We need our own six-axis handling arm, the hollow-wrist kind: 12 kg payload, 1,440 mm reach from the waist axis to the wrist centre. Our dealers build loading cells for small machine shops, and they're tired of replacing hoses that whip about outside the wrist. The tool's hose and cable bundle, up to 45 mm thick, has to run inside it. Plan on 3,000 a year.

The load's centre can lie 70 mm ahead of the tool face and 70 mm off centre. I want 180°/s on the three big axes, 360°/s on forearm roll and wrist bend, and 540°/s on the tool's own turn. Travel: waist 150° each way, roll 160°, bend 120°. It should repeat to ±0.1 mm. It must hold its load when the power drops, and a lost zero at teaching speed mustn't tear the cables at the three big joints. It has to remember its position for a year switched off, and while a dealer services whatever does the remembering. IP54, and under 150 kg, because that's what the dealers' hoists take. It goes on our existing plinth, four M16 on a 260 mm square, and takes our existing tools: 62 mm pilot, eight M4 on a 56 mm circle, 4 mm pin, 50 mm clear bore. The cabinet exists too: three-phase 200 V, 1.5 kVA, one size 16B power plug and one 6B encoder plug.

The arm without cabinet should cost us no more than 9,000 euros to make. We're a machining and assembly shop. There's no money for hard tooling on big parts, and we can't heat-treat anything larger than a shaft.

# The design

**What hangs on the shoulder**

I start with the arm stretched out level. With 155 mm from waist to shoulder, a 614 mm lower arm, a 200 mm step up at the elbow and 640 mm to the wrist centre, the reach is 155 + 614 + √(640² + 200²) = 1,439.5 mm. The tool face is 100 mm further on. With the load offsets of the brief, the load hangs 614 + √(810² + 270²) = 1,468 mm from the shoulder, so it asks 12 × 9.81 × 1.468 = 173 N m. I estimate 17, 13, 10 and 4 kg for lower arm, elbow, upper arm and wrist, which add about 290 N m. The shoulder therefore holds some 465 N m, and the elbow about 185.

A 1.3 kW motor of 6.2 N m on a 121:1 cycloidal reducer gives 6.2 × 121 × 0.8 = 600 N m. That settles the first choice: no balancer, and no parallel link with the elbow motor down on the turret. A link would take mass off the elbow, but it restricts folding and adds bearings for a margin I already have. The elbow gets a 750 W motor and a 126:1 reducer, 230 N m rated.

The lower arm stands on one side only, roughly 70 to 150 mm from the middle plane. A yoke would be stiffer, but the elbow motor's tail reaches 162 mm out on the other side, so a yoke round it would be more than 320 mm wide.

One side means twist. With the lower arm upright and the waist reversing from 220°/s in 0.3 s, the acceleration is 25.6 rad/s² and the payload alone twists the arm with 12 × 25.6 × 0.965 × 0.81 = 240 N m. An open channel with 9 mm walls, 240 mm round, has a torsion constant of only 240 × 9³ / 3 = 58,000 mm⁴. I close it with a 6 mm cast roof between 190 and 462 mm above the shoulder. As a closed box of about 6,800 mm² and 340 mm round it has 4 × 6,800² × 6 / 340, over 3 million, before I cut two windows for the conduit clamps. The windows get 10 mm corners; the stress and twist there must still be worked out.

**Cables round a closed centre**

A hollow reducer at the waist would let the harness rise through the middle, but then the shoulder needs a different drive, or a hollow one that it has no use for. The cost aim decides: both use the same motor and the same solid-centred reducer. The waist motor stands upright in an open pocket of the turret, and the twelve leads roll in a loop in the ring, about 64 mm wide, between the base's pedestal and its drum. Above that, a 42 mm conduit carries the leads of the last four axes past the shoulder, through the lower arm's tunnel and into the elbow cover.

**A 50 mm hole through two joints**

Motors behind the elbow, driving the wrist through nested tubes, would keep cables out of the roll joint. But two more tubes with 3 mm walls and 1 mm gaps add 16 mm to every diameter round the passage. I put the bend and twist motors across the fork instead. Their four flat leads, 1.4 mm thick, roll between a 62 mm shaft and a 128 mm drum, which leaves a bend radius of about ten thicknesses.

Roll, bend and twist share one drive: a 200 W motor, a 5 mm toothed belt, and a flat 50:1 strain wave unit. A large hollow unit on the roll axis would save a gear pair, but buying one unit, one motor and one set of input parts three times serves the cost better. Roll and twist turn the corner through 1:1 mitre gears, module 2 with 40 teeth. Roll and bend have 28:16 pulleys, so 87.5:1 in all.

- Roll needs 21.6 N m for the load and about 4 for the links, against 0.64 × 87.5 × 0.65, less seal drag: 34.
- Bend also reacts the twist torque: at most 21.6 + 8.2 + about 1.3 = 31 N m, against 36.
- Twist needs 8.2 N m, against 19.

At the units' 69 N m peak, two 4 mm pins on a 28 mm circle carry 2.5 kN each, or 196 MPa, with no help from friction.

Crossed roller bearings carry the roll shaft (90 × 106 × 8) and the tool flange (70 × 100 × 13). Eight M6 hold the fork to the roll shaft. The leads' slot takes one side of the circle, so the screws keep to the rest and their middle lies 5.4 mm off the axis. At 12 kN each they press 12,000 / 79 = 152 MPa under their hardened washers. As-cast aluminium would yield there; T6 at 180 MPa doesn't.

**What the volume and the hoist ask of the metal**

At 3,000 a year without hard tooling, the big pieces are sand castings with 1.5° draft and 2 mm of stock on machined faces. The base is grey iron, cheap and well damped. The turret, with its lugs and lifting threads, is ductile iron. The castings beyond the shoulder are A356; in iron they would weigh about 2.7 times as much and use up the shoulder's margin. The foundry must deliver the loaded ones in T6, since we can't treat them; the model names only A356 so far. Covers are laser-cut sheet, except the cast elbow cover, and the gaskets are die-cut hard nitrile, so that screws can take full torque. Shafts and retainers are turned. The gears are case-hardened and lapped, so each pair stays together. Motors, reducers, bearings, seals, belts and connectors are bought.

**Building and servicing it**

The turret gets both large drives on the bench, drops on to the base and is bolted from below. The lower arm follows, then the elbow, built complete with its roll drive. The fork goes on the roll shaft, the wrist slides between the cheeks, and the input cartridges are pushed in from outside. Belts are tightened by sliding the motors. The waist motor lifts up and comes out to the rear, but the waist reducer's screws are under the base, so changing it means taking the robot off its plinth. Three M12 threads take lifting eyes.

**Verdicts**

- Payload and offsets: met for holding torque on every axis, as above; link masses are estimates.
- Reach: met, 1,439.5 mm, nominally 1,440.
- Speed: met singly, at 220, 200, 220, 410, 410 and 610°/s. Twist's motor also follows the bend, so those two together are kept to 720°/s. The 360 and 540 asked for add up to 900: both at once is missed, and stays open until twist is geared at 40:1 or the buyer says that singly is enough.
- Travel: met, with waist ±170°, roll ±180°, bend ±135°.
- Hose bundle: met for the bore, 50 mm clear. Whether a 45 mm bundle follows the wrist to full bend, and how long it lasts, is to be tested.
- Repeatability: to be tested. The mitre gears' 0.04 mm of play is 0.1 mm at the tool face with the wrist square, half the allowed band; the other joints' share must be added up before release.
- Power loss: met. The brakes hold 9.8 × 121 = 1,186 N m at waist and shoulder, 302 at the elbow, 56 at roll and bend, 32 at twist.
- Lost zero: to be tested. Padded stops stand 1° beyond the waist's range and 2° beyond shoulder's and elbow's. A full-speed hit can cost a new stop block at the waist, and a casting at the other two, whose stops are cast on. The three wrist axes have none, so a lost zero can tear roll's flat leads; whether roll needs a stop is a question for the buyer.
- Memory: met by calculation, 5,200 mAh / 0.3 mA = about two years. The pack is changed with the encoders' 5 V supply on and the motors' power off.
- IP54: to be tested.
- Mass: met, 130 kg of 150.
- Plinth, tool pattern and plugs: met, with holes for four M16 on a 260 mm square; 62 mm pilot, eight M4 on 56 mm, 4 mm pin; sizes 16B and 6B. The tool pattern leaves only 1 mm of steel each side of the M4 threads, so their torque has to be worked out.
- 1.5 kVA: to be tested on a real cycle. Lifting the stretched arm at 180°/s takes 465 × 3.14 / 0.8 = 1.8 kW, so what the cabinet can give briefly must be settled first.
- 9,000 euros: not costed; quotes are needed before release. Shared drives, sand castings and flat covers serve it.

The conduit is a compromise. With the elbow folded right back it bends to a radius of about one diameter, so I treat it as a wearing part. How long it lasts is open: bending tests must show it, or the elbow needs a longer bow.

design.py (build123d, millimetres) builds the pieces and their assembly, and ends with product, the parts list, where each made piece names the folder of its shop programs. Its other words: bodies: what moves as one, the first standing still; joins: how the copies of a body hold; joints: a tree, each at 0 in the pose drawn; couples: gears, screws, belts and cables; cables: drawn only; order: each copy with the way it comes from, and how far; show: about six seconds of the product at work; stands: false if it is held, hung or bolted down; mounted: what a wall, door or bench holds; yearly: how many are made in a year; spec: the ratings, loads, sizes and flows of such a product; drives: what moves each axis; tools: tool points with their payload; unit: two parts of one bought reducer or screw. Part 1 of 5:

FILE: design.py
"""Six-axis hollow-wrist robot arm: 12 kg payload, 1440 mm reach."""

import functools
import math
from bisect import bisect
from itertools import accumulate

from build123d import *


# ---------------------------------------------------------------- axes
SHOULDER_X, SHOULDER_Z = 155, 450  # J2 from J1 and the foot
ARM_LENGTH = 614  # J2 to J3
ROLL_Z = 200  # J3 to the J4 line
WRIST_X = 640  # J3 to the wrist centre
FLANGE_X = 100  # wrist centre to the tool face
POSE = dict(waist=20, shoulder=-27, elbow=-2, roll=0, bend=55, twist=0)  # from upright and level
TRAVEL = dict(waist=(-170, 170), shoulder=(-90, 155), elbow=(-150, 85), roll=(-180, 180), bend=(-135, 135), twist=(-360, 360))

ANCHOR_DEPTH = 17  # the anchor screws go this far into the steel plate that the robot is set on
BASE = Pos(0, 0, ANCHOR_DEPTH)
TURRET = BASE * Rot(0, 0, POSE["waist"])
ARM = TURRET * Pos(SHOULDER_X, 0, SHOULDER_Z) * Rot(0, POSE["shoulder"], 0)
ELBOW = ARM * Pos(0, 0, ARM_LENGTH) * Rot(0, POSE["elbow"], 0)
FORK = ELBOW * Pos(0, 0, ROLL_Z) * Rot(POSE["roll"], 0, 0)
WRIST = FORK * Pos(WRIST_X, 0, 0) * Rot(0, POSE["bend"], 0)
TOOL = WRIST * Rot(POSE["twist"], 0, 0)
HERE, DOWN = Location(), Rot(180, 0, 0)
RIGHT, LEFT = Rot(90, 0, 0), Rot(-90, 0, 0)  # z toward the cable side, z toward the motor side
AHEAD, BEHIND = Location(Plane.YZ), Location(Plane.YZ) * DOWN  # z along +x, z along -x

# ---------------------------------------------------------------- shop standards
STOCK = 2  # machining stock on cast faces
LEAD_IN, EDGE_BREAK = 0.5, 0.3
DRAFT_ANGLE = 1.5
DRAFT = math.tan(math.radians(DRAFT_ANGLE))
PLAY, GRIP, WIDE_GRIP = 0.02, 0.009, 0.02  # comes off a pilot; the interference of a thin ring on steel and in aluminium
CLOSE_PLAY, LIGHT_GRIP = 0.005, 0.005  # the play of a gear's ground pilot; a k5 seat for a miniature bearing
NIP = 0.2  # what clamps a bearing ring stands this far off its other face, so that the ring takes the whole force
PITCH = {3: 0.5, 4: 0.7, 5: 0.8, 6: 1, 8: 1.25, 10: 1.5, 12: 1.75, 16: 2}
CLEAR = {3: 3.4, 4: 4.5, 5: 5.5, 6: 6.6, 8: 9, 10: 11, 16: 18}
HEAD = {3: (5.5, 2.5), 4: (7, 3), 5: (8.5, 4), 6: (10, 5), 8: (13, 6), 10: (16, 8), 16: (24, 14)}  # ISO 4762: head, key
DRILL_POINT = 140
COVER_T, PLATE_T, PANEL_T = 1.9, 3.04, 4.76
GASKET_T, GASKET_FREE, GASKET_WEB = 0.8, 1, 3.1  # hard fibre-filled nitrile sheet: under the screws' full torque, as cut, round a hole
STOP_PAD, OVERRUN = (16, 24, 4), 2  # hard rubber, bonded to each stop; shoulder and elbow meet theirs this many degrees beyond the range
ZERO_PIN, ZERO_DEPTH = 5, 6  # H7 holes on both sides of waist, shoulder, elbow and roll take one pin when the encoder is set
ZERO_LINE = (1.2, 0.5)  # width and depth of the lines that meet at the zero of bend and twist


def polar(r, angle, x=0, y=0):
    return x + r * math.cos(math.radians(angle)), y + r * math.sin(math.radians(angle))


def ring(circle, count, first=0, x=0, y=0):
    """Points evenly spaced on a bolt circle."""
    return [polar(circle / 2, first + 360 * k / count, x, y) for k in range(count)]


def corners(x0, x1, y0, y1, r):
    """The four circles of a rounded rectangle."""
    return [(x1 - r, y0 + r, r), (x1 - r, y1 - r, r), (x0 + r, y1 - r, r), (x0 + r, y0 + r, r)]


def grid(size, x=0, y=0):
    """The four corners of a hole pattern."""
    return [(x + i * size[0] / 2, y + j * size[1] / 2) for i in (-1, 1) for j in (-1, 1)]


def filleted(points):
    """The circles that round the corners (x, y, radius) of a counter-clockwise polygon; a hollow corner gets a negative radius."""
    circles = []
    for a, (x, y, r), c in zip(points[-1:] + points, points, points[1:] + points[:1]):
        before, after = math.atan2(y - a[1], x - a[0]), math.atan2(c[1] - y, c[0] - x)
        bend = (after - before + math.pi) % (2 * math.pi) - math.pi
        r = math.copysign(r, bend)
        reach, way = r / math.cos(bend / 2), before + bend / 2 + math.pi / 2
        circles.append((x + reach * math.cos(way), y + reach * math.sin(way), r))
    return circles


# ---------------------------------------------------------------- cycloidal reducers in catalogue sizes 60N and 25N
# z runs from the face on which the case is seated toward the output.
LARGE = dict(flange=183, flange_t=20, pilot=150, pilot_l=14, body_z=43, circle=168, m=8, screw=35, carrier=130, face=50, out_circle=100, out_m=10, out_screw=25,
             out_grip=10, out_spread=24, washer=(10.5, 18, 1.6), crank_r=35, spur_r=22, room=124, plate=16, plug_r=76, ratio=121, dowel=(10, 20), dowel_r=32)
SMALL = dict(flange=133, flange_t=18, pilot=113, pilot_l=12, body_z=37, circle=123, m=5, screw=30, carrier=94, face=44, out_circle=78, out_m=8, out_screw=20,
             out_grip=8, out_spread=26, washer=(8.4, 15, 1.6), crank_r=25, spur_r=15, room=116, plate=18, plug_r=52, ratio=126, dowel=(8, 16), dowel_r=24)
CASE_SCREWS = 16
MOTOR_GAP = 60  # case seat to motor seat
CARRIER_PILOT = 3
DOWEL_SLIDE = 0.5  # the pilot centres a carrier or the fork; its dowel only clocks it, in a slot that leaves this much each way along the radius
END_SCREW_M, END_SCREW_L, END_SCREW_GRIP = 6, 70, 57
WAIST_SEAT, SHOULDER_SEAT, ELBOW_SEAT = 130, 35, 45  # case seats, from the foot and from the middle plane
PLUG_M, PLUG_PITCH, PLUG_HEAD, PLUG_L = 10, 1, 14, 8  # DIN 908 M10x1
PORT_M, PORT_SCREW_L = 6, 8  # set screws close the grease ports of the mitre gears

# ---------------------------------------------------------------- AC servo motors with brake and encoder, 130, 80 and 40 frames
# z runs from the flange face toward the shaft's end; the plugs point along x.
MAIN_MOTOR = dict(frame=130, corner=164, flange_t=12, pilot=110, pilot_l=6, circle=145, m=8, screw=22, shaft=22, shaft_l=45, key=6,
                  body_l=105, brake_l=135, length=160, brake_d=108, cap_d=78, plugs=((-88, 24, 96), (-147, 16, 68)))  # plugs: z, diameter, reach
ELBOW_MOTOR = dict(frame=80, corner=104, flange_t=8, pilot=70, pilot_l=3, circle=90, m=6, screw=18, shaft=19, shaft_l=35, key=6,
                   body_l=92, brake_l=122, length=147, brake_d=76, cap_d=66, plugs=((-79, 18, 80), (-134, 15, 66)))
WRIST_MOTOR = dict(frame=40, corner=54, flange_t=7, pilot=30, pilot_l=2.5, circle=46, m=4, screw=10, shaft=8, shaft_l=21, key=3,
                   body_l=86, brake_l=110, length=130, brake_d=39, cap_d=38, plugs=((-102, 11, 30), (-120, 11, 30)))

# ---------------------------------------------------------------- the drive that roll, bend and twist share
# z runs outward from the point where the drive's axis crosses the 50 mm passage; x points to the motor.
PASSAGE = 50
UNIT_D, UNIT_Z, UNIT_CIRCLE, UNIT_RATIO = 90, (46, 64), 84, 50  # flat strain wave unit, size 25
UNIT_SEAT, FORK_PLAY = UNIT_Z[1], 0.04  # the wrist slides into its fork with this play a side
SHIM_T = 0.3  # graded from 0.2 to 0.4 in steps of 0.02: the shims set the mesh of the mitre gears and the wrist's width
OUTPUT_D, OUTPUT_Z, OUTPUT_CIRCLE, OUTPUT_GRIP = 36, 39, 26, 6
OUTPUT_DOWEL, OUTPUT_DOWELS = (4, 10), ring(28, 2, 30)  # two pins between the screws carry the peak torque without any friction
PRESSURE_PLATE_T = 1.9  # hard strip under the bend's six screw heads spreads their force over the cast web
OUTPUT_SEAT, OUTPUT_WELL = OUTPUT_Z - SHIM_T, (18, 44)  # what the output drives lies on its shim; the well clears the generator's screw
WAVE_Z, WAVE_HUB, WAVE_HUB_Z, WAVE_DISH = (51, 56.5), 16, (48, 53), 26
WAVE_WASHER, WAVE_SCREW_L, WAVE_THREAD = (4.3, 12, 1), 8, 8  # an M4 end screw clamps the generator against the shaft's collar
WALL_Z = 68  # the input cap's seat
CAP_D, CAP_TOP, CAP_PILOT, CAP_PILOT_Z, CAP_BOSS, CAP_DISH = 91, 70.3, 63, 61, 24, 50
INPUT_D, INPUT_FLAT, INPUT_COLLAR, INPUT_END = 8, 3.5, 12.5, 81.5
INPUT_BEARING, INPUT_RING, INPUT_BEARING_Z = (10, 19, 5), 12.9, 54  # 6800 C3, open: it runs in the unit's grease
INPUT_SEAL, INPUT_SEAL_Z = (INPUT_BEARING[0], 17, 3), 60  # keeps that grease out of the belt room
PULLEY_BEARING, PULLEY_RING, PULLEY_BEARING_Z = (8, 19, 6), 11.5, 63.5  # 698 C3, greased for life
RING_SLIDE, END_FLOAT = 0.01, 0.1  # both inner rings are tight against shoulders; both outer rings slide in the cap, so that nothing preloads them
KEY, KEY_Z, KEYWAY = (3, 10), 75.5, (1.8, 1.4)  # DIN 6885 A 3 x 3 x 10 in every pulley, the key that servo motors have on an 8 mm shaft: its middle; its depth in shaft and hub
MOTOR_Z = 61
BELT_Z, BELT_W, BELT_PITCH, BELT_LAND, BELT_BACK = 76, 9, 5, 0.57, 1.2  # HTD 5M
BELT_TOOTH_R, BELT_TOOTH_IN = 1.5, 1
PULLEY_FACE, PULLEY_FLANGE, PULLEY_HUB, SET_SCREW_L = 10, 1, 10.4, 4  # the set screw bears on the key, and only holds the pulley endwise
MOTOR_TEETH = 16
DRIVEN_TEETH = dict(roll=28, bend=28, twist=16)
BELT_TEETH = dict(roll=70, bend=112, twist=142)
RIM_Z = 82  # gasket face of the belt rooms
MITRE_MODULE, MITRE_TEETH, MITRE_FACE, MITRE_BACKLASH = 2, 40, 7, 0.04  # case-hardened, lapped in pairs and shimmed to 3.4 minutes of arc; run-out swings it by 0.025
MITRE_RECESS, MITRE_PRESSURE = 66, 20
RING_GEAR_Z, RING_GEAR_CIRCLE, RING_GEAR_HUB = (38, 49, 52), 60, 78  # screw seat, shaft's end, rim
DRIVE_GEAR_Z, DRIVE_GEAR_HUB = (27.4, 37, 45.5), 44  # journal's end, shoulder, back
DRIVE_GEAR_FACE, DRIVE_GEAR_RECESS = 35, (62, 41)  # the ear bearing's boss reaches into the recess: diameter, floor
SHAFT_END_D, TUBE_D = 70, 54
TUBE_SEAL = (TUBE_D, 62, 4)
PLATE_X, PLATE_HALF, PLATE_SLOTS, PLATE_SLIDE = (-45, 37), 20, [(x, y) for x in (-38.5, 30.5) for y in (-12, 12)], 1.5
PLATE_PLAY, SLOT_WASHER = 0.3, (4.3, 9, 0.8)  # a motor plate slides in its seat with this play a side; each screw in a slot stands on a hardened washer

# ---------------------------------------------------------------- base
FOOT, FOOT_T, FOOT_CORNER = 300, 16, 16
ANCHOR_SQUARE, ANCHOR_SEAT, ANCHOR_WASHER = 260, 15, (17, 30, 3)
ANCHORS = [(x * ANCHOR_SQUARE / 2, y * ANCHOR_SQUARE / 2) for x in (-1, 1) for y in (-1, 1)]
DOWELS, DOWEL_D = [(100, 132), (100, -132)], 12
FIXTURE_HOLES, FIXTURE_D = ring(180, 6, 30), 8  # they hold the casting on the mill; the floor plate closes them
DATUM_PAD, DATUM_AT = 60, 153  # reference edges for setting the robot square
DRUM_R, DRUM_TOP, DRUM_BORE, FLOOR_T = 143, 147, 273, 16
DRUM_SEAL = (269, 277, 4)  # its lip runs on the underside of the turret's skirt
PEDESTAL_R, PEDESTAL_ROOM, PEDESTAL_T = 73, 124, 22
RIB_X, RIB_HALF, RIB_TOP, BASE_CLIP_Z = -102, 11, 64, 33  # behind the pedestal: it carries the harness clip
OUTLET_AT = (-54, 129, 70)  # the waist's grease outlet, on the drum's far side; its channel runs in a cast bar where the harness loop never lies
DRUM_BLEND = 9  # between drum and foot
BOX_REAR, BOX_HALF, BOX_TOP, BOX_WALL = -255, 130, 130, 8
BOX_PLAN = filleted([(-90, -100, 12), (-90, 100, 12), (-168, 100, 20), (-200, BOX_HALF, 16), (BOX_REAR - 3, BOX_HALF, 12), (BOX_REAR - 3, -BOX_HALF, 12),
                     (-200, -BOX_HALF, 16), (-168, -100, 20)])
PANEL = Pos(BOX_REAR, 0, BOX_TOP / 2) * BEHIND  # the connector plate's face
PANEL_EDGE, PANEL_WINDOW = corners(-117, 117, -58, 58, 8), corners(-102, 102, -43, 43, 10)
PANEL_SCREWS = [(x, y) for x in (-109, -36, 36, 109) for y in (-50, 50)]
SOCKETS = [(-42, -18, 93), (59, -18, 60)]  # heavy-duty connectors, sizes 16B and 6B: x, y, length of the housing
SOCKET_CUT, SOCKET_HOLES = (-8, 35), (10, 32)  # beyond that length, and across
BOARD_AT, BOARD_SIZE, BOARD_HOLES, BOARD_T, SPACER = (48, 22), (72, 32), (62, 22), 1.6, (3.2, 6, 8)
BOARD_DEPTH = PANEL_T + SPACER[2]  # from the plate's outer face
STUD_L = {3: 20, 4: 15}  # flush studs for board, battery and earth are clinched in, so no hole stays open inside the plate's gasket
BOARD_PLUG_X = 24  # battery and encoder sockets, from the board's middle
BATTERY_AT, BATTERY_SIZE, BATTERY_HOLES = (-42, 22), (52, 30, 17), 66
EARTH_AT, EARTH_BOSS, EARTH_SEAT_D = (-92, 25), (-228, -88, 33), 20  # the plate's earth stud, and the base's earth screw
STOP_X, STOP_SIZE, STOP_SINK, STOP_HEAD = -174, (44, 64, 31), 14, 18  # a tee, its foot sunk flush; the turret's lug meets its pads at 171 degrees each way
STOP_SCREWS, STOP_BOSS = grid((22, 42)), (40, 40)  # the boss under it: half its width, its depth
WAIST_ZERO_Z, WAIST_ZERO_BOSS = 138, (131.5, 7, 131, 142.5)  # the boss inside the drum: x, half its width, z from and to
CLIP_D, CLIP_W, CLIP_T, CLIP_LINER, CLIP_SCREW_X, CLIP_END, CLIP_THREAD = 25, 15, 1, 1.8, 21, 28, 10  # rubber-lined clamp DIN 3016, 25 x 15

# ---------------------------------------------------------------- turret
SKIRT_R, SKIRT_Z, DECK_Z, TURRET_WALL, TURRET_PARTING = 152, 150, 236, 7, 220
SEAL_TRACK, SKIRT_LIP_T = (272, 294), 8
TURRET_CLIP = (-164, -22, 188)
BULGE_R, BULGE_HALF, BULGE_FRONT, BULGE_LOW, LID_Z, LID_RIM = 233, 170, -72, 192, 253, 13
HUB_R, POCKET_R = 95, 88  # both reducer housings; the waist motor's pocket
WAIST_FACES, SHOULDER_FACES = (2 * HUB_R + 4, 2 * POCKET_R - 4), (2 * HUB_R + 4, 2 * HUB_R + 4)
BRACKET_ROOF_D = max(SHOULDER_FACES) + 2 * TURRET_WALL  # the bracket's room ends a full wall below the shoulder's two faced seats
BRACKET_ROWS = [(226, -60, 145, -98, 98, 2.6), (264, -34, 180, -84, 78, 3.2), (312, 12, 208, -62, 52, 3.6), (352, 44, 226, -42, 34, 4),
                (400, 68, 235, -30, 21, 4), (450, 80, 236, -27, 18, 4)]  # z, x from and to, y from and to, fullness
BRACKET_BACK = filleted([(-80, 220, 5), (2, 220, 5), (52, 266, 60), (68, 300, 30), (40, 345, 5), (-80, 345, 5)])  # blunts the horns beside the motor's pocket
BRACKET_BLEND = 12  # between bracket and deck
BRACKET_HAUNCH = (140, 232, 40)  # inside the bracket's front foot, at 45 degrees, it keeps the wall full where it meets the skirt: radius, z, rise
SOCKET_SIDE = filleted([(-116, 174, 30), (38, 174, 30), (72, 214, 30), (72, 252, 18), (7, 298, 18), (-44, 249, 20), (-158, 249, 15), (-158, 193, 16)])
SOCKET_Y, SOCKET_RIM = 98, 11  # inner wall of the conduit socket
SOCKET_SCREWS = [(-152, 236), (-110, 180), (-20, 179), (62, 218), (7, 286), (-62, 243)]
SOCKET_BOSS, SOCKET_WASHER = (-20, 228), (5.3, 15, 1.2)  # the cover's middle screw stands on a large washer
CONDUIT_D, CONDUIT_Y = 42, 136
CONDUIT_RIB, CONDUIT_PITCH = (38, 2), 6  # the grooves of the conduit: diameter, width; holders and sleeves have ribs that lie in them
GROMMET, GROMMET_SEAT = (CONDUIT_D, 46, 12), 45  # squeezed by its seat, it seals the conduit's lower end
CONDUIT_EXIT, CONDUIT_RISE, SOCKET_HOLDER = (39, 275), 52, 30  # a holder anchors the conduit this far inside
HOOD_SIDE = filleted([(-128, 226, 9), (-84, 226, 9), (-86, 305, 19), (-126, 305, 19)])
HOOD_Y, HOOD_HOLE = (70, 166), (-106, 281)
LID_EDGE = [(BULGE_FRONT - 6, 9 - BULGE_HALF, 4), (BULGE_FRONT - 8, -56, 6), (0, 0, -POCKET_R - 1), (BULGE_FRONT - 6, 58, 4), (-120, 74, -13), (-136, BULGE_HALF - 7, 4),
            (-156, BULGE_HALF - 13, 10), (0, 0, BULGE_R - 2), (-158, 15 - BULGE_HALF, 10)]
LID_SCREWS = [polar(BULGE_R - 8, 180 + a) for a in (-42, -21, 0, 21, 42)] + [(-144, -158), (-80, -158), (-80, -136), (-80, -112), (-80, -66), (-98, 14)]
LID_SCREWS += [(-114, 52), (-145, 84), (-145, 120)]  # beside the cable hood
HOOD_LAND, HOOD_LAND_T = corners(-155, -60, 42, 175, 8), 15  # the lid's seat round the hood
LUG_SIDE = filleted([(149, 133, 4), (173, 133, 4), (175, 214, 60), (207, 312, 4), (140, 312, 4)])
LUG_HALF = 11
PAD_SIDE = filleted([(40, 190, 5), (118, 190, 5), (131, 222, 5), (40, 214, 5)])
PAD_Y = 138
LIFT_AT, LIFT_REAR, LIFT_M, LIFT_THREAD, LIFT_SEAT_D = (106, 205), BULGE_R + 12, 12, 20, 26  # three swivel eyes, in both pads and behind, lift the folded robot
STOP_RIB, STOP_RIB_R, STOP_RIB_Y = (230, 310), (100, 128), (14, 56)  # under the shoulder: the arm's pads meet its two ends
SHOULDER_ZERO, SHOULDER_ZERO_Y = polar(101, 66), (14, 34)  # from the shoulder's axis; the turret's lug from and to
BUSH_HOLE, ROLL_BUSH_HOLE, BUSH_L = 26, 22, 9  # the motors' plugs pass these holes

# ---------------------------------------------------------------- lower arm
ARM_FACE, ARM_PARTING, ARM_FLOOR = 150, 98, 107  # cover land, widest line and hub faces, from the middle plane
ARM_HUB_R, ARM_TOP_R, GREASE_POCKET = 98, 73, (30, 5)
HUB_DISH = (65, 2)  # the shoulder's screws stand in a shallow dish: radius, depth
ARM_ROWS = [(-10, -80, 76, -102, -70, 5), (30, -100, 88, -116, -62, 5), (70, -118, 72, -132, -62, 5.5), (110, -128, 32, -145, -66, 6), (150, -131, 2, -151, -70, 6.5),
            (205, -131, -18, -152, -75, 7), (310, -130, -23, -152, -77, 7), (410, -129, -22, -152, -78, 7), (465, -124, -10, -152, -79, 7), (510, -110, 13, -148, -80, 6.5),
            (548, -93, 39, -130, -80, 6), (582, -79, 59, -112, -80, 6), (608, -72, 68, -110, -80, 6), (684, -69, 69, -110, -80, 6)]  # z, x from and to, y from and to, fullness
WALL_ROUND, WALL_CREST = 4, (8, -140, 527)  # toward the elbow the channel's front wall sinks to a low rim with a round crest, and the conduit swings over it
ARM_ROOM = filleted([(-121, 172, 14), (-25, 172, 14), (-30, 215, 150), (-32, 420, 200), (-24, 480, 14), (-112, 480, 14), (-121, 430, 200)])
ARM_ROOM_Y, TUNNEL_Y = (85, 144), 119  # the conduit's middle in the tunnel
TUNNEL, TUNNEL_WINDOW = (190, 462), (73, 28)  # a cast roof under the cover closes the arm's section; a window lies over each clamp
TUNNEL_CORNER, WINDOW_CORNER = 24, 10  # the roof runs into the channel's walls, and round its windows, in wide arcs
CHANNEL_X, CHANNEL_HALF, CHANNEL_FLOOR = -76, 28, 101
VAULT_ROWS = [(90, 60, 5), (20, 145, 12)]  # half width, y, radius: the roof rests on two haunches, which carry the arm's twist past the windows
VAULT = filleted([(CHANNEL_X + side * half, y, r) for side in (1, -1) for half, y, r in VAULT_ROWS[::side]])
CHANNEL_SIDE = filleted([(-130, -60, 20), (120, -60, 20), (120, 45, 20), (20, 72, 90), (CHANNEL_X + CHANNEL_HALF, 185, 120), (CHANNEL_X + CHANNEL_HALF, 450, 150), (50, 586, 90),
                         (52, 720, 20), (-26, 720, 20), (-56, 590, 150), (CHANNEL_X - CHANNEL_HALF, 460, 150), (CHANNEL_X - CHANNEL_HALF, 100, 150), (-92, 30, 40)])
ARM_DIP = filleted([(-108, 540, 40), (-108, 720, 2), (-170, 720, 2), (-170, 466, 2)])  # y, z: the conduit swings through the rear wall as the elbow folds back
ARM_LAND = (178, 474)
ARM_COVER_SCREWS = [(CHANNEL_X + side * 36, z) for side, z in ((-1, 212), (1, 212), (-1, 448), (1, 428))]
ARM_COVER_EDGE = filleted([(-121, 181, 6), (-48, 192, 10), (-30, 202, 8), (-30, 222, 8), (-38, 240, 20), (-38, 400, 20), (-30, 418, 8), (-30, 438, 8), (-44, 456, 8),
                           (-104, 472, 6), (-121, 462, 8)])
CLAMP_X = -79  # the conduit is drawn through the empty tunnel; two ribbed clamps then go over it, through the windows
ARM_CLAMPS, CLAMP_HALF, CLAMP_FOOT, CLAMP_THREAD, CLAMP_HOLES = [(CLAMP_X, z) for z in (255, 385)], 35, 4, 10, [(side * 29.5, 0) for side in (-1, 1)]
HOLDER_BASE, HOLDER_THREAD, HOLDER_W, HOLDER_WALL = 8, 8, 18, 3.5
ELBOW_ZERO_R, ELBOW_ZERO_ANGLE, ELBOW_ZERO_POSE = 76, 124, -38  # the elbow's pin goes in with the joint at -38
ARM_LUGS = [(*SHOULDER_ZERO, 11, 62, 104), (*polar(ELBOW_ZERO_R, ELBOW_ZERO_ANGLE, 0, ARM_LENGTH), 9, 92, 111), (64, 584, 11, 84, 111)]  # x, z, radius, y from and to
BRACKET_M, BRACKET_THREAD = 6, 12  # the last lug and the elbow's stop boss are tapped for the shipping bracket
STOP_LUG_HALF, STOP_PAD_R = 17, 113
SHOULDER_STOPS = [angle + end + sense * OVERRUN for angle, end, sense in zip(STOP_RIB, TRAVEL["shoulder"], (-1, 1))]
ARM_STOPS = [*[(*polar(STOP_PAD_R, angle), angle + turned, 49, 32) for angle, turned in zip(SHOULDER_STOPS, (90, -90))],
             (-97.6, 570.1, 100, 24, 36), (1.4, 528, 0, 68, 24)]  # the middle of a pad's face: x, z, the way it faces, y; its lug's depth
GATE_PAD = (-132, 290, 330)  # where the runner was

# ---------------------------------------------------------------- elbow
ELBOW_HUB_R = 72
NECK_ANGLE, NECK_WALL, NECK_BLENDS = 45, 7, (12, 8)  # the neck flows into the barrel and into the hub
NECK_ROWS = [(15, -66, 62, -12, 42, 5), (60, -73, 46, -13, 43, 5), (105, -70, 12, -26, 44, 4), (150, -69, 10, -42, 49, 3.6), (200, -69, 30, -52, 56, 3.2),
             (255, -66, 16, -54, 56, 2.6), (296, -58, -6, -44, 44, 2.4)]  # along the neck, across it from and to, toward the cable side from and to, fullness
GEARBOX_SIDE = filleted([(60, 132, 26), (196, 126, 30), (204, 302, 44), (98, 302, 34), (52, 270, 26)])
GEARBOX_FACE, GEARBOX_BACK, GEARBOX_RIM, GEARBOX_THREAD = 72, 56, 11, 11  # seat of the elbow cover; far wall
GEARBOX_SCREWS, GEARBOX_EAR = [(150, 297), (196, 168), (186, 138), (138, 134), (61, 196)], [(57, 281, 8), (70, 268, 12)]  # the sixth screw stands on the ear
GEAR_X, GEAR_HOUSING_R, REAR_X, REAR_R = 108, 52, 50, 56  # apex of the roll mitre gears
REAR_CIRCLE, REAR_CAP_T, REAR_CAP_D, REAR_SPIGOT, REAR_PORT_CIRCLE = 101, 6, 110, 6, 76
BARREL_R, BARREL_X, CHAMBER_X, CHAMBER_R, CHAMBER_CONE = 70, 230, (174, 214), 62, 12
TRACK_D, TRACK_X, TRACK_WALL = 128, (185, 213), 5  # the smooth drum in which the wrist's flat leads roll
JUNCTION_AT, JUNCTION_SIZE, JUNCTION_HOLES, JUNCTION_EAR = (140, 58), (30, 28, 14), 38, 3  # x and y of the wrist connector's seat
ROLL_BEARING, ROLL_REAR_BEARING, ROLL_SEAL = (90, 106, 8), (70, 90, 10), (100, 112, 6)
REAR_SEAL, REAR_SEAL_X = (RING_GEAR_HUB, 92, 5), 159.5  # on the ring gear's ground hub: it keeps the grease from the rear bearing and the flat leads
REAR_WAY_D, REAR_SEAL_SEAT, REAR_SEAL_LEAD = 93, 5.5, 3  # that seal passes the wave unit's cross bore with room; the lengths of its seat and of the taper before it
ROLL_RETAINER_T, ROLL_RETAINER_CIRCLE = 13, 125
SHAFT_D, SHAFT_SHOULDER, SHAFT_NOSE, FORK_CIRCLE = 62, 96, 248, 72
FORK_SCREWS = [polar(FORK_CIRCLE / 2, -90 + side * a) for side in (-1, 1) for a in (42, 68, 93, 118)]  # crowded toward the top, so that they pull near the axis; 11 N m, 12 kN each
FORK_WASHER, FORK_SEAT_D = (6.4, 12, 1.6), 15
FORK_DOWEL, FORK_DOWEL_AT = (6, 16), polar(FORK_CIRCLE / 2, -90)
ROLL_ZERO = polar(ROLL_RETAINER_CIRCLE / 2, -45)
LEAD_SLOT_R, LEAD_SLOT, LEAD_BUSH_L = 37, (11, 7), 12  # width, half the distance between its ends' centres; the flat leads' plugs pass it
RIBBON_T, RIBBON_W = 1.4, 9
LINER_COLLAR, LINER_O_RING = (59, 12), (56, 1.5)  # the steel liner is the gear room's inner wall; its collar is pressed into the shaft
LINER_GROOVE = (56.7, -9, -7)  # diameter, from and to
LINER_STEP = (55, 1)  # diameter, depth: a second O-ring lies in it and against the fork, and shuts the leads' slot off from the passage
ROLL_MOTOR_ANGLE = 146
ROLL_PAD_R, ROLL_CASE_R, ROLL_CASE_END, ROLL_CASE_CIRCLE, ROLL_WELL_R = 60, 66, 39, 106, 30
ELBOW_BUSH, ROLL_BUSH = (100, 58, 37), (50, -36, 270)  # x, z, y of the face; x of the face, y, z
ELBOW_STUDS = [(88, 8, 13, 76), (*polar(ELBOW_ZERO_R, ELBOW_ZERO_ANGLE + ELBOW_ZERO_POSE), 8, 44)]  # the stop boss and the zero boss: x, z, radius, height
NECK_PAD, NECK_PAD_Y = [(104, 32, 8), (122, 33, 8)], 48

# ---------------------------------------------------------------- elbow cover; z runs outward from its seat, x along the conduit
COVER_FLANGE, COVER_HEIGHT, COVER_WALL = 7, 88, 5
COVER_DOME = filleted([(77, 147, 29), (187, 143, 33), (191, 289, 47), (101, 289, 33), (69, 264, 29)])  # at its foot
COVER_CROWN = filleted([(94, 158, 22), (187, 152, 24), (187, 252, 24), (110, 252, 22), (92, 240, 22)])
MOUTH_AT, MOUTH_ANGLE, MOUTH_Z, MOUTH_R = (76, 130), 47, 62, 27
SADDLE_L, SADDLE_HALF, SADDLE_EAR, SADDLE_SCREWS, SADDLE_GAP = 38, 37, 7, 64, 0.5  # it squeezes the ribbed sleeve round the conduit's upper end
CRADLE_T, SADDLE_THREAD, SLEEVE_L, MOUTH_WEB = 16, 11, 48, 20

# ---------------------------------------------------------------- upper arm
CHEEK_R, CHEEK_IN, CHEEK_FLOOR, CHEEK_RIM = 55, 65, 69, 8
CHEEK_SIDE = [(WRIST_X, 0, CHEEK_R)] + filleted([(660, CHEEK_R, 1), (596, CHEEK_R, 100), (384, 104, 400), (266, 94, 22), (258, -2, 22), (316, -2, 40), (380, 23, 130),
                                                 (572, -26, 100), (621, -52, 1)])[1:-1]
CHEEK_SCREWS = [(692, -12), (590, 54), (516, 70), (440, 86), (362, 96), (270, 84), (264, 24), (320, 4), (408, 18), (498, -2), (576, -24)]
COLLAR_X, ROOT_X = 245, 268
CHEEK_SWELL, CHEEK_SWELL_T = [(502, 40, 15), (552, 28, 15)], 3  # the oval on each cheek's inner face
COLLAR_CUT = filleted([(266, -95, 5), (480, -95, 5), (480, 24, 5), (330, 24, 30), (286, -38, 70)])
BRIDGE_END, BRIDGE_HALF, ARCH_Z = 472, 53, 26
ARCH = [(0, -8, 52), (34, ARCH_Z - 20, 20), (-34, ARCH_Z - 20, 20)]
BRIDGE_ROOM = filleted([(268, 31, 6), (465, 31, 6), (465, 82, 6), (384, 100, 380), (272, 91, 14)])
BRIDGE_RECESS = filleted([(274, 32, 8), (464, 32, 8), (464, 77, 8), (384, 94, 380), (278, 85, 14)])
BRIDGE_MOTOR_Z, WINDOW_X, WINDOW_HALF, PLUG_WINDOW_X = 55, (-33, 24), 22, -52  # the window at a motor's tail is longer: its plugs lie in it

# ---------------------------------------------------------------- wrist
WRIST_HALF, EAR_GAP, EAR_R, EAR_BORE, NOSE_R, NOSE_X = 63, 26, 53, 93, 49, 26
EAR_ROOT = 4  # the radius between ear and nose; the passage is bored right through it
RING_R, RING_X, RING_PORT_X = 65, (42, 79), 46
EAR_SEAL, EAR_BEARING, EAR_FLOOR = (UNIT_D, 98, 4), (40, 52, 7), 34  # 6808
EAR_BEARING_Z = DRIVE_GEAR_Z[1] - EAR_BEARING[2]
EAR_BOSS = (60, 40.5)  # diameter and top of the bearing's boss
EAR_CAP, EAR_CAP_Z = (47, 4), 25.5  # an end cover closes the ear toward the passage, clear of the bearing, so that no shaft leaves the gear room there
SNAP_T, SNAP_WIDTH, SNAP_SLOT, SNAP_GAP = 1.5, 2.3, 1.6, 4  # two snap rings, picked by thickness to leave no play, take the twist gear's thrust into the ear
JOURNAL_GROOVE = (39, EAR_BEARING_Z - SNAP_T, EAR_BEARING_Z - SNAP_T + SNAP_SLOT)  # diameter, from and to
EAR_GROOVE = (53.2, DRIVE_GEAR_Z[1] + SNAP_T - SNAP_SLOT, DRIVE_GEAR_Z[1] + SNAP_T)
GEAR_ROOM_D, GEAR_ROOM_X = 86, 33
TWIST_BEARING, TWIST_SEAL = (70, 100, 13), (62, 75, 7)
TWIST_RETAINER_T, TWIST_RETAINER_D, TWIST_RETAINER_CIRCLE = 7, 126, 114
TOOL_PILOT, TOOL_CIRCLE, TOOL_THREAD, FLANGE_SHOULDER = 62, 56, 8, (78, 5)
TOOL_PIN, TOOL_PIN_AT = (4, 6), polar(TOOL_CIRCLE / 2, -90)  # H7 hole for the tool's locating pin, as in ISO 9409-1
WRIST_LUG = (58, 6, 78)  # x, radius, top


# ---------------------------------------------------------------- features
def spots(at, points, z=0):
    return [at * Pos(x, y, z) for x, y in points]


def turn(profile, at=HERE, mode=Mode.ADD, arc=360):
    """Revolves a profile of (r, z) or (r, z, corner radius) about the z axis of a place."""
    with BuildSketch(Plane(at * Plane.XZ.location)) as half:
        Polygon(*(p[:2] for p in profile), align=None)
        for r, z, radius in (p for p in profile if len(p) == 3):
            fillet(half.vertices().sort_by_distance((r, z, 0))[0], radius)
    revolve(half.sketch, Plane(at).location.z_axis, arc, mode=mode)


def disc(d, z0, z1, at=HERE, mode=Mode.ADD, bore=0):
    turn([(bore / 2, z0), (d / 2, z0), (d / 2, z1), (bore / 2, z1)], at, mode)


def block(x0, x1, y0, y1, z0, z1, at=HERE, mode=Mode.ADD, radius=0):
    with BuildSketch(Plane(at * Pos((x0 + x1) / 2, (y0 + y1) / 2, z0))) as plan:
        RectangleRounded(x1 - x0, y1 - y0, radius) if radius else Rectangle(x1 - x0, y1 - y0)
    extrude(plan.sketch, z1 - z0, mode=mode)


def outline(circles, grow=0.0):
    """The counter-clockwise line that wraps circles (x, y, r) like a belt; a negative r is a hollow corner."""
    circles = [(Vector(x, y), r + grow) for x, y, r in circles]
    normals = []
    for (a, ra), (b, rb) in zip(circles, circles[1:] + circles[:1]):
        normals.append(math.degrees(math.atan2((b - a).Y, (b - a).X) - math.acos((ra - rb) / (b - a).length)))
    edges = []
    for k, (centre, r) in enumerate(circles):
        start, end = normals[k - 1], normals[k]
        sweep = (end - start) % 360 if r > 0 else -((start - end) % 360)
        after, r_after = circles[(k + 1) % len(circles)]
        edges.append(Edge.make_three_point_arc(*(centre + Vector(*polar(r, start + sweep * t)) for t in (0, 0.5, 1))))
        edges.append(Edge.make_line(centre + Vector(*polar(r, end)), after + Vector(*polar(r_after, end))))
    return Wire(edges)


def prism(circles, z0, z1, at=HERE, mode=Mode.ADD, grow=0.0):
    extrude(at * Pos(0, 0, z0) * Face(outline(circles, grow)), z1 - z0, dir=Plane(at).z_dir, mode=mode)


def layers(circles, levels, at=HERE, mode=Mode.ADD, ruled=True):
    """Lofts an outline through levels (z, grow): a drafted or crowned wall."""
    loft([at * Pos(0, 0, z) * Face(outline(circles, grow)) for z, grow in levels], ruled=ruled, mode=mode)


def rim(circles, inset, near):
    """The points of an outline's rim, that far inside its edge, nearest to those given."""
    line = outline(circles, -inset)
    return [tuple(round(v, 2) for v in tuple(line.closest_points(Vertex(x, y, 0))[0])[:2]) for x, y in near]


def drilled(places, d, depth, counterbore=None, above=0.0):
    """Holes down from each place; a counterbore is (diameter, depth)."""
    mouth = [(counterbore[0] / 2, above), (counterbore[0] / 2, -counterbore[1]), (d / 2, -counterbore[1])] if counterbore else [(d / 2, above)]
    with BuildPart() as drill:
        turn([(0, above), *mouth, (d / 2, -depth), (0, -depth - point(d))])
    with Locations(*places):
        add(drill.part, mode=Mode.SUBTRACT)


def point(d):
    return d / 2 / math.tan(math.radians(DRILL_POINT / 2))


def tapped(places, m, depth, pitch=None):
    """Blind metric threads; the core hole goes three pitches deeper."""
    pitch = pitch or PITCH[m]
    drilled(places, m - pitch, depth + 3 * pitch, (m, depth))


def reamed(places, d, depth):
    """Holes for pins; the drill goes 2 deeper than the reamer."""
    drilled(places, d - 0.2, depth + 2, (d, depth))


def faced(at, d, height=STOCK + 2):
    disc(d, 0, height, at, Mode.SUBTRACT)


def bored(at, steps):
    """A stepped bore down from a face: (diameter, depth), with a lead-in at the mouth and at each step marked True."""
    profile, top = [(0, 0)], 0
    for k, (d, depth, *lead) in enumerate(steps):
        profile += [(d / 2 + LEAD_IN, -top), (d / 2, -top - LEAD_IN)] if lead or k == 0 else [(d / 2, -top)]
        profile.append((d / 2, -depth))
        top = depth
    turn(profile + [(0, -top)], at, Mode.SUBTRACT)


def slots(places, d, slide, z0, z1, mode=Mode.SUBTRACT):
    for at in places:
        with BuildSketch(Plane(at * Pos(0, 0, z0))) as slot:
            SlotCenterToCenter(2 * slide, d)
        extrude(slot.sketch, z1 - z0, mode=mode)


def hexagon(across, z0, z1, at=HERE, mode=Mode.ADD):
    with BuildSketch(Plane(at * Pos(0, 0, z0))) as flats:
        RegularPolygon(across / 2, 6, major_radius=False)
    extrude(flats.sketch, z1 - z0, mode=mode)
# ---------------------------------------------------------------- sculpted bodies
def section(x, y0, y1, z0, z1, n, mid, slope, side):
    """The outline across X at x: y0 to y1 wide at height mid, z0 to z1 high. n: 2 an ellipse, 3 full, 6 nearly square; (above, below) if they differ. Both halves lean in from mid by slope, the draft."""
    y, half, edges = (y0 + y1) / 2, (y1 - y0) / 2, []
    for high, power in zip((z1 - mid, z0 - mid), n if isinstance(n, tuple) else (n, n)):
        if abs(high) < 1e-6:
            edges.append(Edge.make_line((x, y1, mid), (x, y0, mid)))
            continue
        lean = min(slope * abs(high), 0.6 * half)
        turns = [k * math.pi / 400 for k in range(401)]
        rise = [abs(math.sin(t)) ** (2 / power) if 0 < k < 400 else 0 for k, t in enumerate(turns)]
        fine = [Vector(x, y + (half - lean * r) * math.copysign(abs(math.cos(t)) ** (2 / power), math.cos(t)), mid + high * r) for t, r in zip(turns, rise)]
        run = [0, *accumulate((b - a).length for a, b in zip(fine, fine[1:]))]
        spots = [(bisect(run, s := run[-1] * k / 12) - 1, s) for k in range(1, 12)]
        points = [fine[0], *(fine[i] + (fine[i + 1] - fine[i]) * ((s - run[i]) / (run[i + 1] - run[i])) for i, s in spots), fine[-1]]
        ways = [Vector(0, -lean, way * high).normalized() * (run[-1] / 12) for way in (1, -1)]
        edges.append(Edge.make_spline(points, ways, parameters=list(range(13)), scale=False))
    return Wire([edges[side < 0], Edge.make_line((x, y0, mid), (x, y1, mid))] if side else edges)


def rounded(s, depth, how):
    """Rows that close the end s over depth: a "dome", a barrel about "y" or "z" (which narrows at its tip, for draft), or "flat" with an edge of that radius."""
    x, y0, y1, z0, z1, n, mid = s
    y, out = (y0 + y1) / 2, []
    for f in (0.12, 0.2, 0.3, 0.4, 0.5, 0.6, 0.7, 0.8, 0.87, 0.93, 0.97, 0.99, 1):
        fy, fz = {"dome": (f, f), "y": (1, f), "z": (f, 1 - (1 - f) ** 4 * 1.3), "flat": (1, 1)}[how]
        edge = abs(depth) * (1 - f) * (how == "flat")
        out.append((x + depth * (1 - math.sqrt(1 - f * f)), y + (y0 - y) * fy + edge, y + (y1 - y) * fy - edge, mid + (z0 - mid) * fz + edge, mid + (z1 - mid) * fz - edge, n, mid))
    return out


def even(rows):
    """Rows at even steps, on curves that pass through the given ones and never overshoot them: a loft through uneven sections bulges."""
    flat = [(*r[:5], *(r[5] if isinstance(r[5], tuple) else (r[5], r[5])), r[6]) for r in rows]
    steps = [math.hypot(b[0] - a[0], max(abs(v - u) for u, v in zip(a[1:5], b[1:5]))) for a, b in zip(flat, flat[1:])]
    rates = [[(v - u) / h for u, v in zip(a, b)] for a, b, h in zip(flat, flat[1:], steps)]
    slopes = [rates[0], *([2 * p * q / (p + q) if p * q > 0 else 0 for p, q in zip(a, b)] for a, b in zip(rates, rates[1:])), rates[-1]]
    out, count = [], min(max(round(sum(steps) / 15), 20), 40)
    for i in range(count):
        s, k = i * sum(steps) / (count - 1), 0
        while k < len(steps) - 1 and s > steps[k]:
            s, k = s - steps[k], k + 1
        t, h = s / steps[k], steps[k]
        r = [(1 + 2 * t) * (1 - t) ** 2 * a + t * (1 - t) ** 2 * h * p + t * t * (3 - 2 * t) * b + t * t * (t - 1) * h * q for a, b, p, q in zip(flat[k], flat[k + 1], slopes[k], slopes[k + 1])]
        out.append((*r[:5], (r[5], r[6]), r[7]))
    return out


def laid(rows, wall, start, end, past):
    rows = [(*r[:5], r[5] if len(r) > 5 else 2.5, r[6] if len(r) > 6 else (r[3] + r[4]) / 2) for r in rows]
    if wall:
        slope = lambda k, i: (rows[min(k + 1, len(rows) - 1)][i] - rows[max(k - 1, 0)][i]) / (rows[min(k + 1, len(rows) - 1)][0] - rows[max(k - 1, 0)][0])
        rows = [(r[0], *(r[i] + wall * math.hypot(1, slope(k, i)) * (1 if i % 2 else -1) for i in range(1, 5)), *r[5:]) for k, r in enumerate(rows)]
    for way, how in ((1, start), (-1, end)):
        first, rest = (rows[0], rows[1:]) if way > 0 else (rows[-1], rows[-2::-1])
        first = (first[0] + way * (wall if how else -past * bool(wall)), *first[1:])
        rows = ((rounded(first, way * max(how[0] - wall, 1), how[1]) if how else [first]) + rest)[::way]
    return even(rows)


def body(rows, wall=0.0, start=None, end=None, side=0, past=1.0, draft=1.5, at=Plane.XY):
    """A smooth solid along X through rows (x, y0, y1, z0, z1, n, mid); n and mid may be left off; mid = z0 (a flat bottom) is for solid bodies with square or dome ends only.
    start, end: (depth, "dome", "y", "z" or "flat") closes that end inside the first or last x, round or with an edge radius, and the next row lies further in than depth; None cuts it square and leaves it open.
    With wall: the room inside, which runs past an open end. side: 1 or -1 gives only what lies above or below mid; a room then reaches 1 past it, so that a half shell is the one less the other. at: where X, Y and Z lie."""
    rows = [(*r[:6], r[6] - side * bool(wall)) for r in laid(rows, wall, start, end, past)]
    near = [(rows[max(k - 1, 0)], rows[min(k + 1, len(rows) - 1)]) for k in range(len(rows))]
    steep = [min(math.hypot(1, max(abs(b[1] - a[1]), abs(b[2] - a[2])) / (b[0] - a[0])), 4) for a, b in near]
    return Solid.make_loft([at * section(*r, math.tan(math.radians(draft)) * s, side) for r, s in zip(rows, steep)])


# ---------------------------------------------------------------- places that several pieces share, each in its link's frame
UPRIGHT = Plane((0, 0, 0), (0, 0, 1), (0, 1, 0))  # rows run up z; their sizes are x, then y
NECK = Plane(RIGHT * Rot(0, 0, NECK_ANGLE))
WAIST_UNIT = Pos(0, 0, WAIST_SEAT) * DOWN * Rot(0, 0, 180)
SHOULDER_UNIT = Pos(SHOULDER_X, -SHOULDER_SEAT, SHOULDER_Z) * RIGHT * Rot(0, 0, 180)
ELBOW_UNIT = Pos(0, -ELBOW_SEAT, 0) * RIGHT
TO_MOTOR = Pos(0, 0, -MOTOR_GAP)
PEDESTAL_Z = WAIST_SEAT - LARGE["face"]
ARM_HUBS = [(RIGHT, LARGE, SHOULDER_SEAT, ARM_HUB_R), (Pos(0, 0, ARM_LENGTH) * RIGHT, SMALL, ELBOW_SEAT, ARM_TOP_R)]
ROLL_LINE = Pos(0, 0, ROLL_Z) * AHEAD
CONDUIT_MOUTH = Pos(CONDUIT_EXIT[0], -CONDUIT_Y, CONDUIT_EXIT[1]) * Rot(0, 90 - CONDUIT_RISE, 0)
ELBOW_COVER_Y = GEARBOX_FACE + GASKET_T
ELBOW_COVER = Pos(MOUTH_AT[0], -ELBOW_COVER_Y, MOUTH_AT[1]) * RIGHT * Rot(0, 0, MOUTH_ANGLE)
ON_COVER = ELBOW_COVER.inverse() * Pos(0, -ELBOW_COVER_Y, 0) * RIGHT  # the elbow's side view, seen in the cover's frame
MOUTH, SADDLE = Pos(0, 0, MOUTH_Z) * BEHIND, Pos(0, 0, MOUTH_Z)
SADDLE_HOLES = [(SADDLE_L / 2, side * SADDLE_SCREWS / 2) for side in (-1, 1)]


def pitch_radius(teeth):
    return teeth * BELT_PITCH / (2 * math.pi)


def belt_span(axis):
    """The distance between two pulleys that the belt's length gives."""
    r1, r2, span = pitch_radius(DRIVEN_TEETH[axis]), pitch_radius(MOTOR_TEETH), 100
    for _ in range(8):
        lean = math.asin((r1 - r2) / span)
        span = (BELT_TEETH[axis] * BELT_PITCH - r1 * (math.pi + 2 * lean) - r2 * (math.pi - 2 * lean)) / (2 * math.cos(lean))
    return span


BRIDGE_MOTOR_X = {axis: WRIST_X - math.sqrt(belt_span(axis) ** 2 - BRIDGE_MOTOR_Z**2) for axis in ("bend", "twist")}
BELT_RISE = {axis: math.degrees(math.asin(BRIDGE_MOTOR_Z / belt_span(axis))) for axis in ("bend", "twist")}
UNIT = dict(roll=Pos(GEAR_X, 0, ROLL_Z) * LEFT * Rot(0, 0, -ROLL_MOTOR_ANGLE),
            bend=Pos(WRIST_X, 0, 0) * LEFT * Rot(0, 0, BELT_RISE["bend"] - 180),
            twist=Pos(WRIST_X, 0, 0) * RIGHT * Rot(0, 0, 180 - BELT_RISE["twist"]))
MOTOR_CLOCK = dict(roll=ROLL_MOTOR_ANGLE - 90, bend=-BELT_RISE["bend"], twist=BELT_RISE["twist"])
MOTOR = {axis: UNIT[axis] * Pos(belt_span(axis), 0, MOTOR_Z) * Rot(0, 0, MOTOR_CLOCK[axis]) for axis in UNIT}
MOTOR_PLATE = {axis: MOTOR[axis] * Rot(0, 0, 180) for axis in ("bend", "twist")}
UNIT_HOLES, OUTPUT_HOLES, RING_GEAR_HOLES = ring(UNIT_CIRCLE, 8), ring(OUTPUT_CIRCLE, 6), ring(RING_GEAR_CIRCLE, 8, 22.5)
ROLL_CASE_EDGE = [(0, 0, ROLL_CASE_R), (belt_span("roll"), 0, ROLL_CASE_END)]
ROLL_CASE_HOLES = ring(ROLL_CASE_CIRCLE, 6)
RIM_SCREW_INSET = 4.3


def case_holes(size):
    return ring(size["circle"], CASE_SCREWS, 180 / CASE_SCREWS)


def carrier_holes(size):
    """Three screws in each of the carrier's three posts."""
    return [polar(size["out_circle"] / 2, post + size["out_spread"] * k) for post in (60, 180, 300) for k in (-1, 0, 1)]


def carrier_dowel(size):
    """One pin clocks the carrier; half of it stands in each part."""
    return [polar(size["dowel_r"], 180)]


def dowel_hole(dowel):
    return dowel[0], dowel[1] / 2 + 1

def dowel_slot(places, dowel):
    """A short slot along the x of each place; the drill that opens it goes 2 deeper."""
    d, depth = dowel_hole(dowel)
    drilled(places, d - 0.5, depth + 2)
    slots(places, d, DOWEL_SLIDE, -depth, 0)


def motor_holes(motor):
    return ring(motor["circle"], 4, 45)


def grease_port(size):
    return [(0, size["plug_r"])]


@functools.cache
def cheek_screws():
    return rim(CHEEK_SIDE, RIM_SCREW_INSET, CHEEK_SCREWS)


@functools.cache
def roll_cover_screws():
    return rim(ROLL_CASE_EDGE, RIM_SCREW_INSET, [(-70, 0), (0, 70), (0, -70), (85, 50), (85, -50), (170, 0)])


@functools.cache
def gearbox_screws():
    return rim(GEARBOX_SIDE, GEARBOX_RIM / 2, GEARBOX_SCREWS) + [GEARBOX_EAR[0][:2]]


@functools.cache
def socket_screws():
    return rim(SOCKET_SIDE, SOCKET_RIM / 2, SOCKET_SCREWS) + [SOCKET_BOSS]


# ---------------------------------------------------------------- castings: the outer form with its stock, the cored rooms, then the machining
def gear_room(size, motor, at):
    """The cored grease room between a cycloidal reducer and its motor."""
    pilot, room, throat = size["pilot"] / 2 - STOCK, size["room"] / 2, motor["pilot"] / 2 - STOCK
    step, floor = -size["pilot_l"] - 8 + 4 * (room < pilot), size["plate"] - MOTOR_GAP
    turn([(0, 8), (pilot, 8), (pilot, step), (room, step), (room, floor), (throat, floor), (throat, -MOTOR_GAP - 8), (0, -MOTOR_GAP - 8)], at)


def reducer_seat(size):
    return [(size["pilot"], size["pilot_l"] + 9 - 3 * (size is LARGE))]


def motor_seat(size, motor):
    return [(motor["pilot"], size["plate"] + 1)]


def machine_housing(size, motor, at, reducer_face, motor_face):
    """Seats, threads and grease port for a reducer on one side of a housing and its motor on the other."""
    back = at * TO_MOTOR * DOWN
    faced(at, reducer_face, 9)
    bored(at, reducer_seat(size))
    tapped(spots(at, case_holes(size)), size["m"], size["screw"] - size["flange_t"] + 2)
    faced(back, motor_face, 11)
    bored(back, motor_seat(size, motor))
    tapped(spots(back, motor_holes(motor)), motor["m"], motor["screw"] - motor["flange_t"] + 2)
    drilled(spots(back, grease_port(size)), PLUG_M - PLUG_PITCH, port_depth(size), (PLUG_M, PLUG_L + 2))


def port_depth(size):
    return MOTOR_GAP - size["pilot_l"] - 2 if size is LARGE else size["plate"] + 2


def drum_blend():
    foot, top = DRUM_R + (DRUM_TOP - FOOT_T) * DRAFT, FOOT_T + 2 * DRUM_BLEND
    with BuildPart() as blend:
        turn([(0, FOOT_T - 1), (foot + 2 * DRUM_BLEND, FOOT_T - 1), (foot + 2 * DRUM_BLEND, FOOT_T - 0.2), (foot, FOOT_T + 0.2, DRUM_BLEND), (foot - 1, top), (0, top)], mode=Mode.ADD)
        layers(corners(-FOOT / 2, FOOT / 2, -FOOT / 2, FOOT / 2, FOOT_CORNER), [(FOOT_T - 1, -2), (top, -2.6)], mode=Mode.INTERSECT)
    return blend.part


@functools.cache
def base_form():
    with BuildPart() as base:
        layers(corners(-FOOT / 2, FOOT / 2, -FOOT / 2, FOOT / 2, FOOT_CORNER), [(-STOCK, 0.4), (FOOT_T - 2, 0), (FOOT_T, -2)])
        add(drum_blend())
        layers(corners(-215, -120, 3 - BOX_HALF, BOX_HALF - 3, 6), [(-STOCK, 0.4), (FOOT_T - 4, 0)])
        for way in (0, -90):
            layers(corners(FOOT / 2 - 12, DATUM_AT + STOCK, -DATUM_PAD / 2, DATUM_PAD / 2, 2), [(-STOCK, 0.3), (FOOT_T - 4, 0)], Rot(0, 0, way))
        turn([(0, 1), (DRUM_R + DRUM_TOP * DRAFT, 1), (DRUM_R, DRUM_TOP), (0, DRUM_TOP)])
        layers(BOX_PLAN, [(-STOCK, 1.6), (BOX_TOP - 3, -1), (BOX_TOP, -4)])
        roof = PEDESTAL_Z - PEDESTAL_T - STOCK
        turn([(0, -STOCK - 1), (PEDESTAL_ROOM / 2 + 2, -STOCK - 1), (PEDESTAL_ROOM / 2, roof), (0, roof)], mode=Mode.SUBTRACT)
    return base.part


@functools.cache
def base_room():
    top = PEDESTAL_Z + CARRIER_PILOT + STOCK
    with BuildPart() as room:
        prism(BOX_PLAN, FLOOR_T, BOX_TOP - BOX_WALL, grow=-BOX_WALL)
        block(BOX_REAR - 5, BOX_REAR + 14, -BOX_HALF, BOX_HALF, 0, BOX_TOP, mode=Mode.SUBTRACT)
        block(STOP_X - 34, -130, -STOP_BOSS[0], STOP_BOSS[0], BOX_TOP - STOP_BOSS[1], BOX_TOP, mode=Mode.SUBTRACT, radius=8)
        disc(2 * PEDESTAL_R + 60, 0, BOX_TOP, mode=Mode.SUBTRACT)
        prism(PANEL_WINDOW, -20, 8, PANEL)
        turn([(0, top), (PEDESTAL_R - 1, top), (PEDESTAL_R + 1, FLOOR_T, 5), (DRUM_BORE / 2 + 2, FLOOR_T), (DRUM_BORE / 2, DRUM_TOP + 5), (0, DRUM_TOP + 5)])
        block(RIB_X, -PEDESTAL_R + 8, -RIB_HALF, RIB_HALF, 0, RIB_TOP, mode=Mode.SUBTRACT, radius=2)
        block(-RIB_HALF, RIB_HALF, -RIB_HALF, RIB_HALF, -OUTLET_AT[1], 12, OUTLET, Mode.SUBTRACT, 6)
        prism([(0, 0, 7), (0, EARTH_BOSS[2] - 8, 8)], -14, STOCK, EARTH_SEAT, Mode.SUBTRACT)
        x, half, low, high = WAIST_ZERO_BOSS
        block(x, DRUM_R, -half, half, low, high, mode=Mode.SUBTRACT, radius=3)
    return room.part


PEDESTAL_TOP = Pos(0, 0, PEDESTAL_Z + CARRIER_PILOT)
PEDESTAL_UNDER = Pos(0, 0, PEDESTAL_Z - PEDESTAL_T) * WAIST_UNIT * Pos(0, 0, WAIST_SEAT)
STOP, STOP_THREAD = Pos(STOP_X, 0, BOX_TOP - STOP_SINK), 16
STOP_POCKET = corners(-STOP_SIZE[0] / 2 - 5, STOP_SIZE[0] / 2 + 5, -STOP_SIZE[1] / 2 - 0.05, STOP_SIZE[1] / 2 + 0.05, 5)
DRUM_MOUTH, DRUM_SEAL_BORE = Pos(0, 0, DRUM_TOP), [DRUM_SEAL[1:]]
OUTLET, OUTLET_SINK, OUTLET_L = Pos(*OUTLET_AT) * LEFT, 10, 122
OUTLET_WELL, OUTLET_WELL_SIZE = Pos(OUTLET_AT[0], OUTLET_AT[1] - OUTLET_L - 1, PEDESTAL_Z), (10, PEDESTAL_Z - OUTLET_AT[2] + 5)  # under one of the carrier's three windows
EARTH_SEAT = Pos(*EARTH_BOSS) * BEHIND
PEDESTAL_DOWEL = [at * DOWN for at in spots(WAIST_UNIT, carrier_dowel(LARGE), LARGE["face"])]
DRUM_ZERO, LUG_ZERO, LUG_THROUGH = Pos(DRUM_R + 1, 0, WAIST_ZERO_Z) * AHEAD, Pos(175, 0, WAIST_ZERO_Z) * AHEAD, 28
CLIP_SEATS = [Pos(RIB_X, 0, BASE_CLIP_Z) * BEHIND * Rot(0, 0, -90), Pos(*TURRET_CLIP) * Rot(0, 0, -90)]  # in the base, in the turret
CLIP_SCREWS = [at * Pos(CLIP_SCREW_X, 0, 0) for at in CLIP_SEATS]


def make_base():
    with BuildPart() as base:
        add(base_form())
        add(base_room(), mode=Mode.SUBTRACT)
        block(-FOOT, FOOT, -FOOT, FOOT, -STOCK - 1, 0, mode=Mode.SUBTRACT)
        faced(PEDESTAL_UNDER, PEDESTAL_ROOM - 4)
        faced(PEDESTAL_TOP, 2 * PEDESTAL_R + 4)
        bored(PEDESTAL_TOP, [(LARGE["carrier"], CARRIER_PILOT)])
        drilled(spots(PEDESTAL_UNDER, carrier_holes(LARGE)), CLEAR[LARGE["out_m"]], PEDESTAL_T + 1)
        dowel_slot(PEDESTAL_DOWEL, LARGE["dowel"])
        drilled([DRUM_ZERO], ZERO_PIN, ZERO_DEPTH + 1)
        drilled([OUTLET_WELL], *OUTLET_WELL_SIZE)
        faced(OUTLET, PLUG_HEAD + 3, OUTLET_SINK)
        drilled([OUTLET], PLUG_M - PLUG_PITCH, OUTLET_L, (PLUG_M, PLUG_L + 2))
        tapped(CLIP_SCREWS[:1], 6, CLIP_THREAD)
        faced(EARTH_SEAT, EARTH_SEAT_D)
        tapped([EARTH_SEAT], 4, 7)
        bored(DRUM_MOUTH, DRUM_SEAL_BORE)
        drilled(spots(HERE, ANCHORS, FOOT_T + 1), CLEAR[16], FOOT_T + 2, (32, FOOT_T + 1 - ANCHOR_SEAT))
        drilled(spots(HERE, DOWELS, FOOT_T + 1), DOWEL_D, FOOT_T + 2)
        drilled(spots(HERE, FIXTURE_HOLES, FLOOR_T + 1), FIXTURE_D, FLOOR_T + 2)
        for way in (0, -90):
            block(DATUM_AT, DATUM_AT + 5, -DATUM_PAD, DATUM_PAD, -1, FOOT_T, Rot(0, 0, way), Mode.SUBTRACT)
        block(-BOX_HALF - 5, BOX_HALF + 5, -BOX_TOP, BOX_TOP, 0, 8, PANEL, Mode.SUBTRACT)
        tapped(spots(PANEL, PANEL_SCREWS), 5, 10)
        prism(STOP_POCKET, 0, STOP_SINK + 1, STOP, Mode.SUBTRACT)
        tapped(spots(STOP, STOP_SCREWS), 8, STOP_THREAD)
    return base.part


def bracket(wall=0):
    rows = [(*row, 0) for row in BRACKET_ROWS]
    return body(rows[:5], wall, None, (12, "flat"), past=12, at=UPRIGHT) if wall else body(rows, at=UPRIGHT)


def motor_pocket(wall=0, mode=Mode.ADD):
    floor = WAIST_SEAT + MOTOR_GAP + STOCK - 100 * bool(wall)
    turn([(0, floor), (POCKET_R + wall, floor), (POCKET_R + wall, 330, 60), (67 + wall, 408), (0, 408)], mode=mode)


ON_SHOULDER = RIGHT * Pos(SHOULDER_X, SHOULDER_Z, 0)
LIFT_SEATS = [*[Pos(LIFT_AT[0], side * (PAD_Y - STOCK), LIFT_AT[1]) * at for side, at in ((-1, RIGHT), (1, LEFT))], Pos(-LIFT_REAR, 0, TURRET_PARTING) * BEHIND]
SOCKET_HOLDER_AT = RIGHT * Pos(*polar(-SOCKET_HOLDER, CONDUIT_RISE, *CONDUIT_EXIT), CONDUIT_Y - CONDUIT_D / 2 - HOLDER_BASE) * Rot(0, 0, CONDUIT_RISE - 90)
HOLDER_SEAT_D = 28
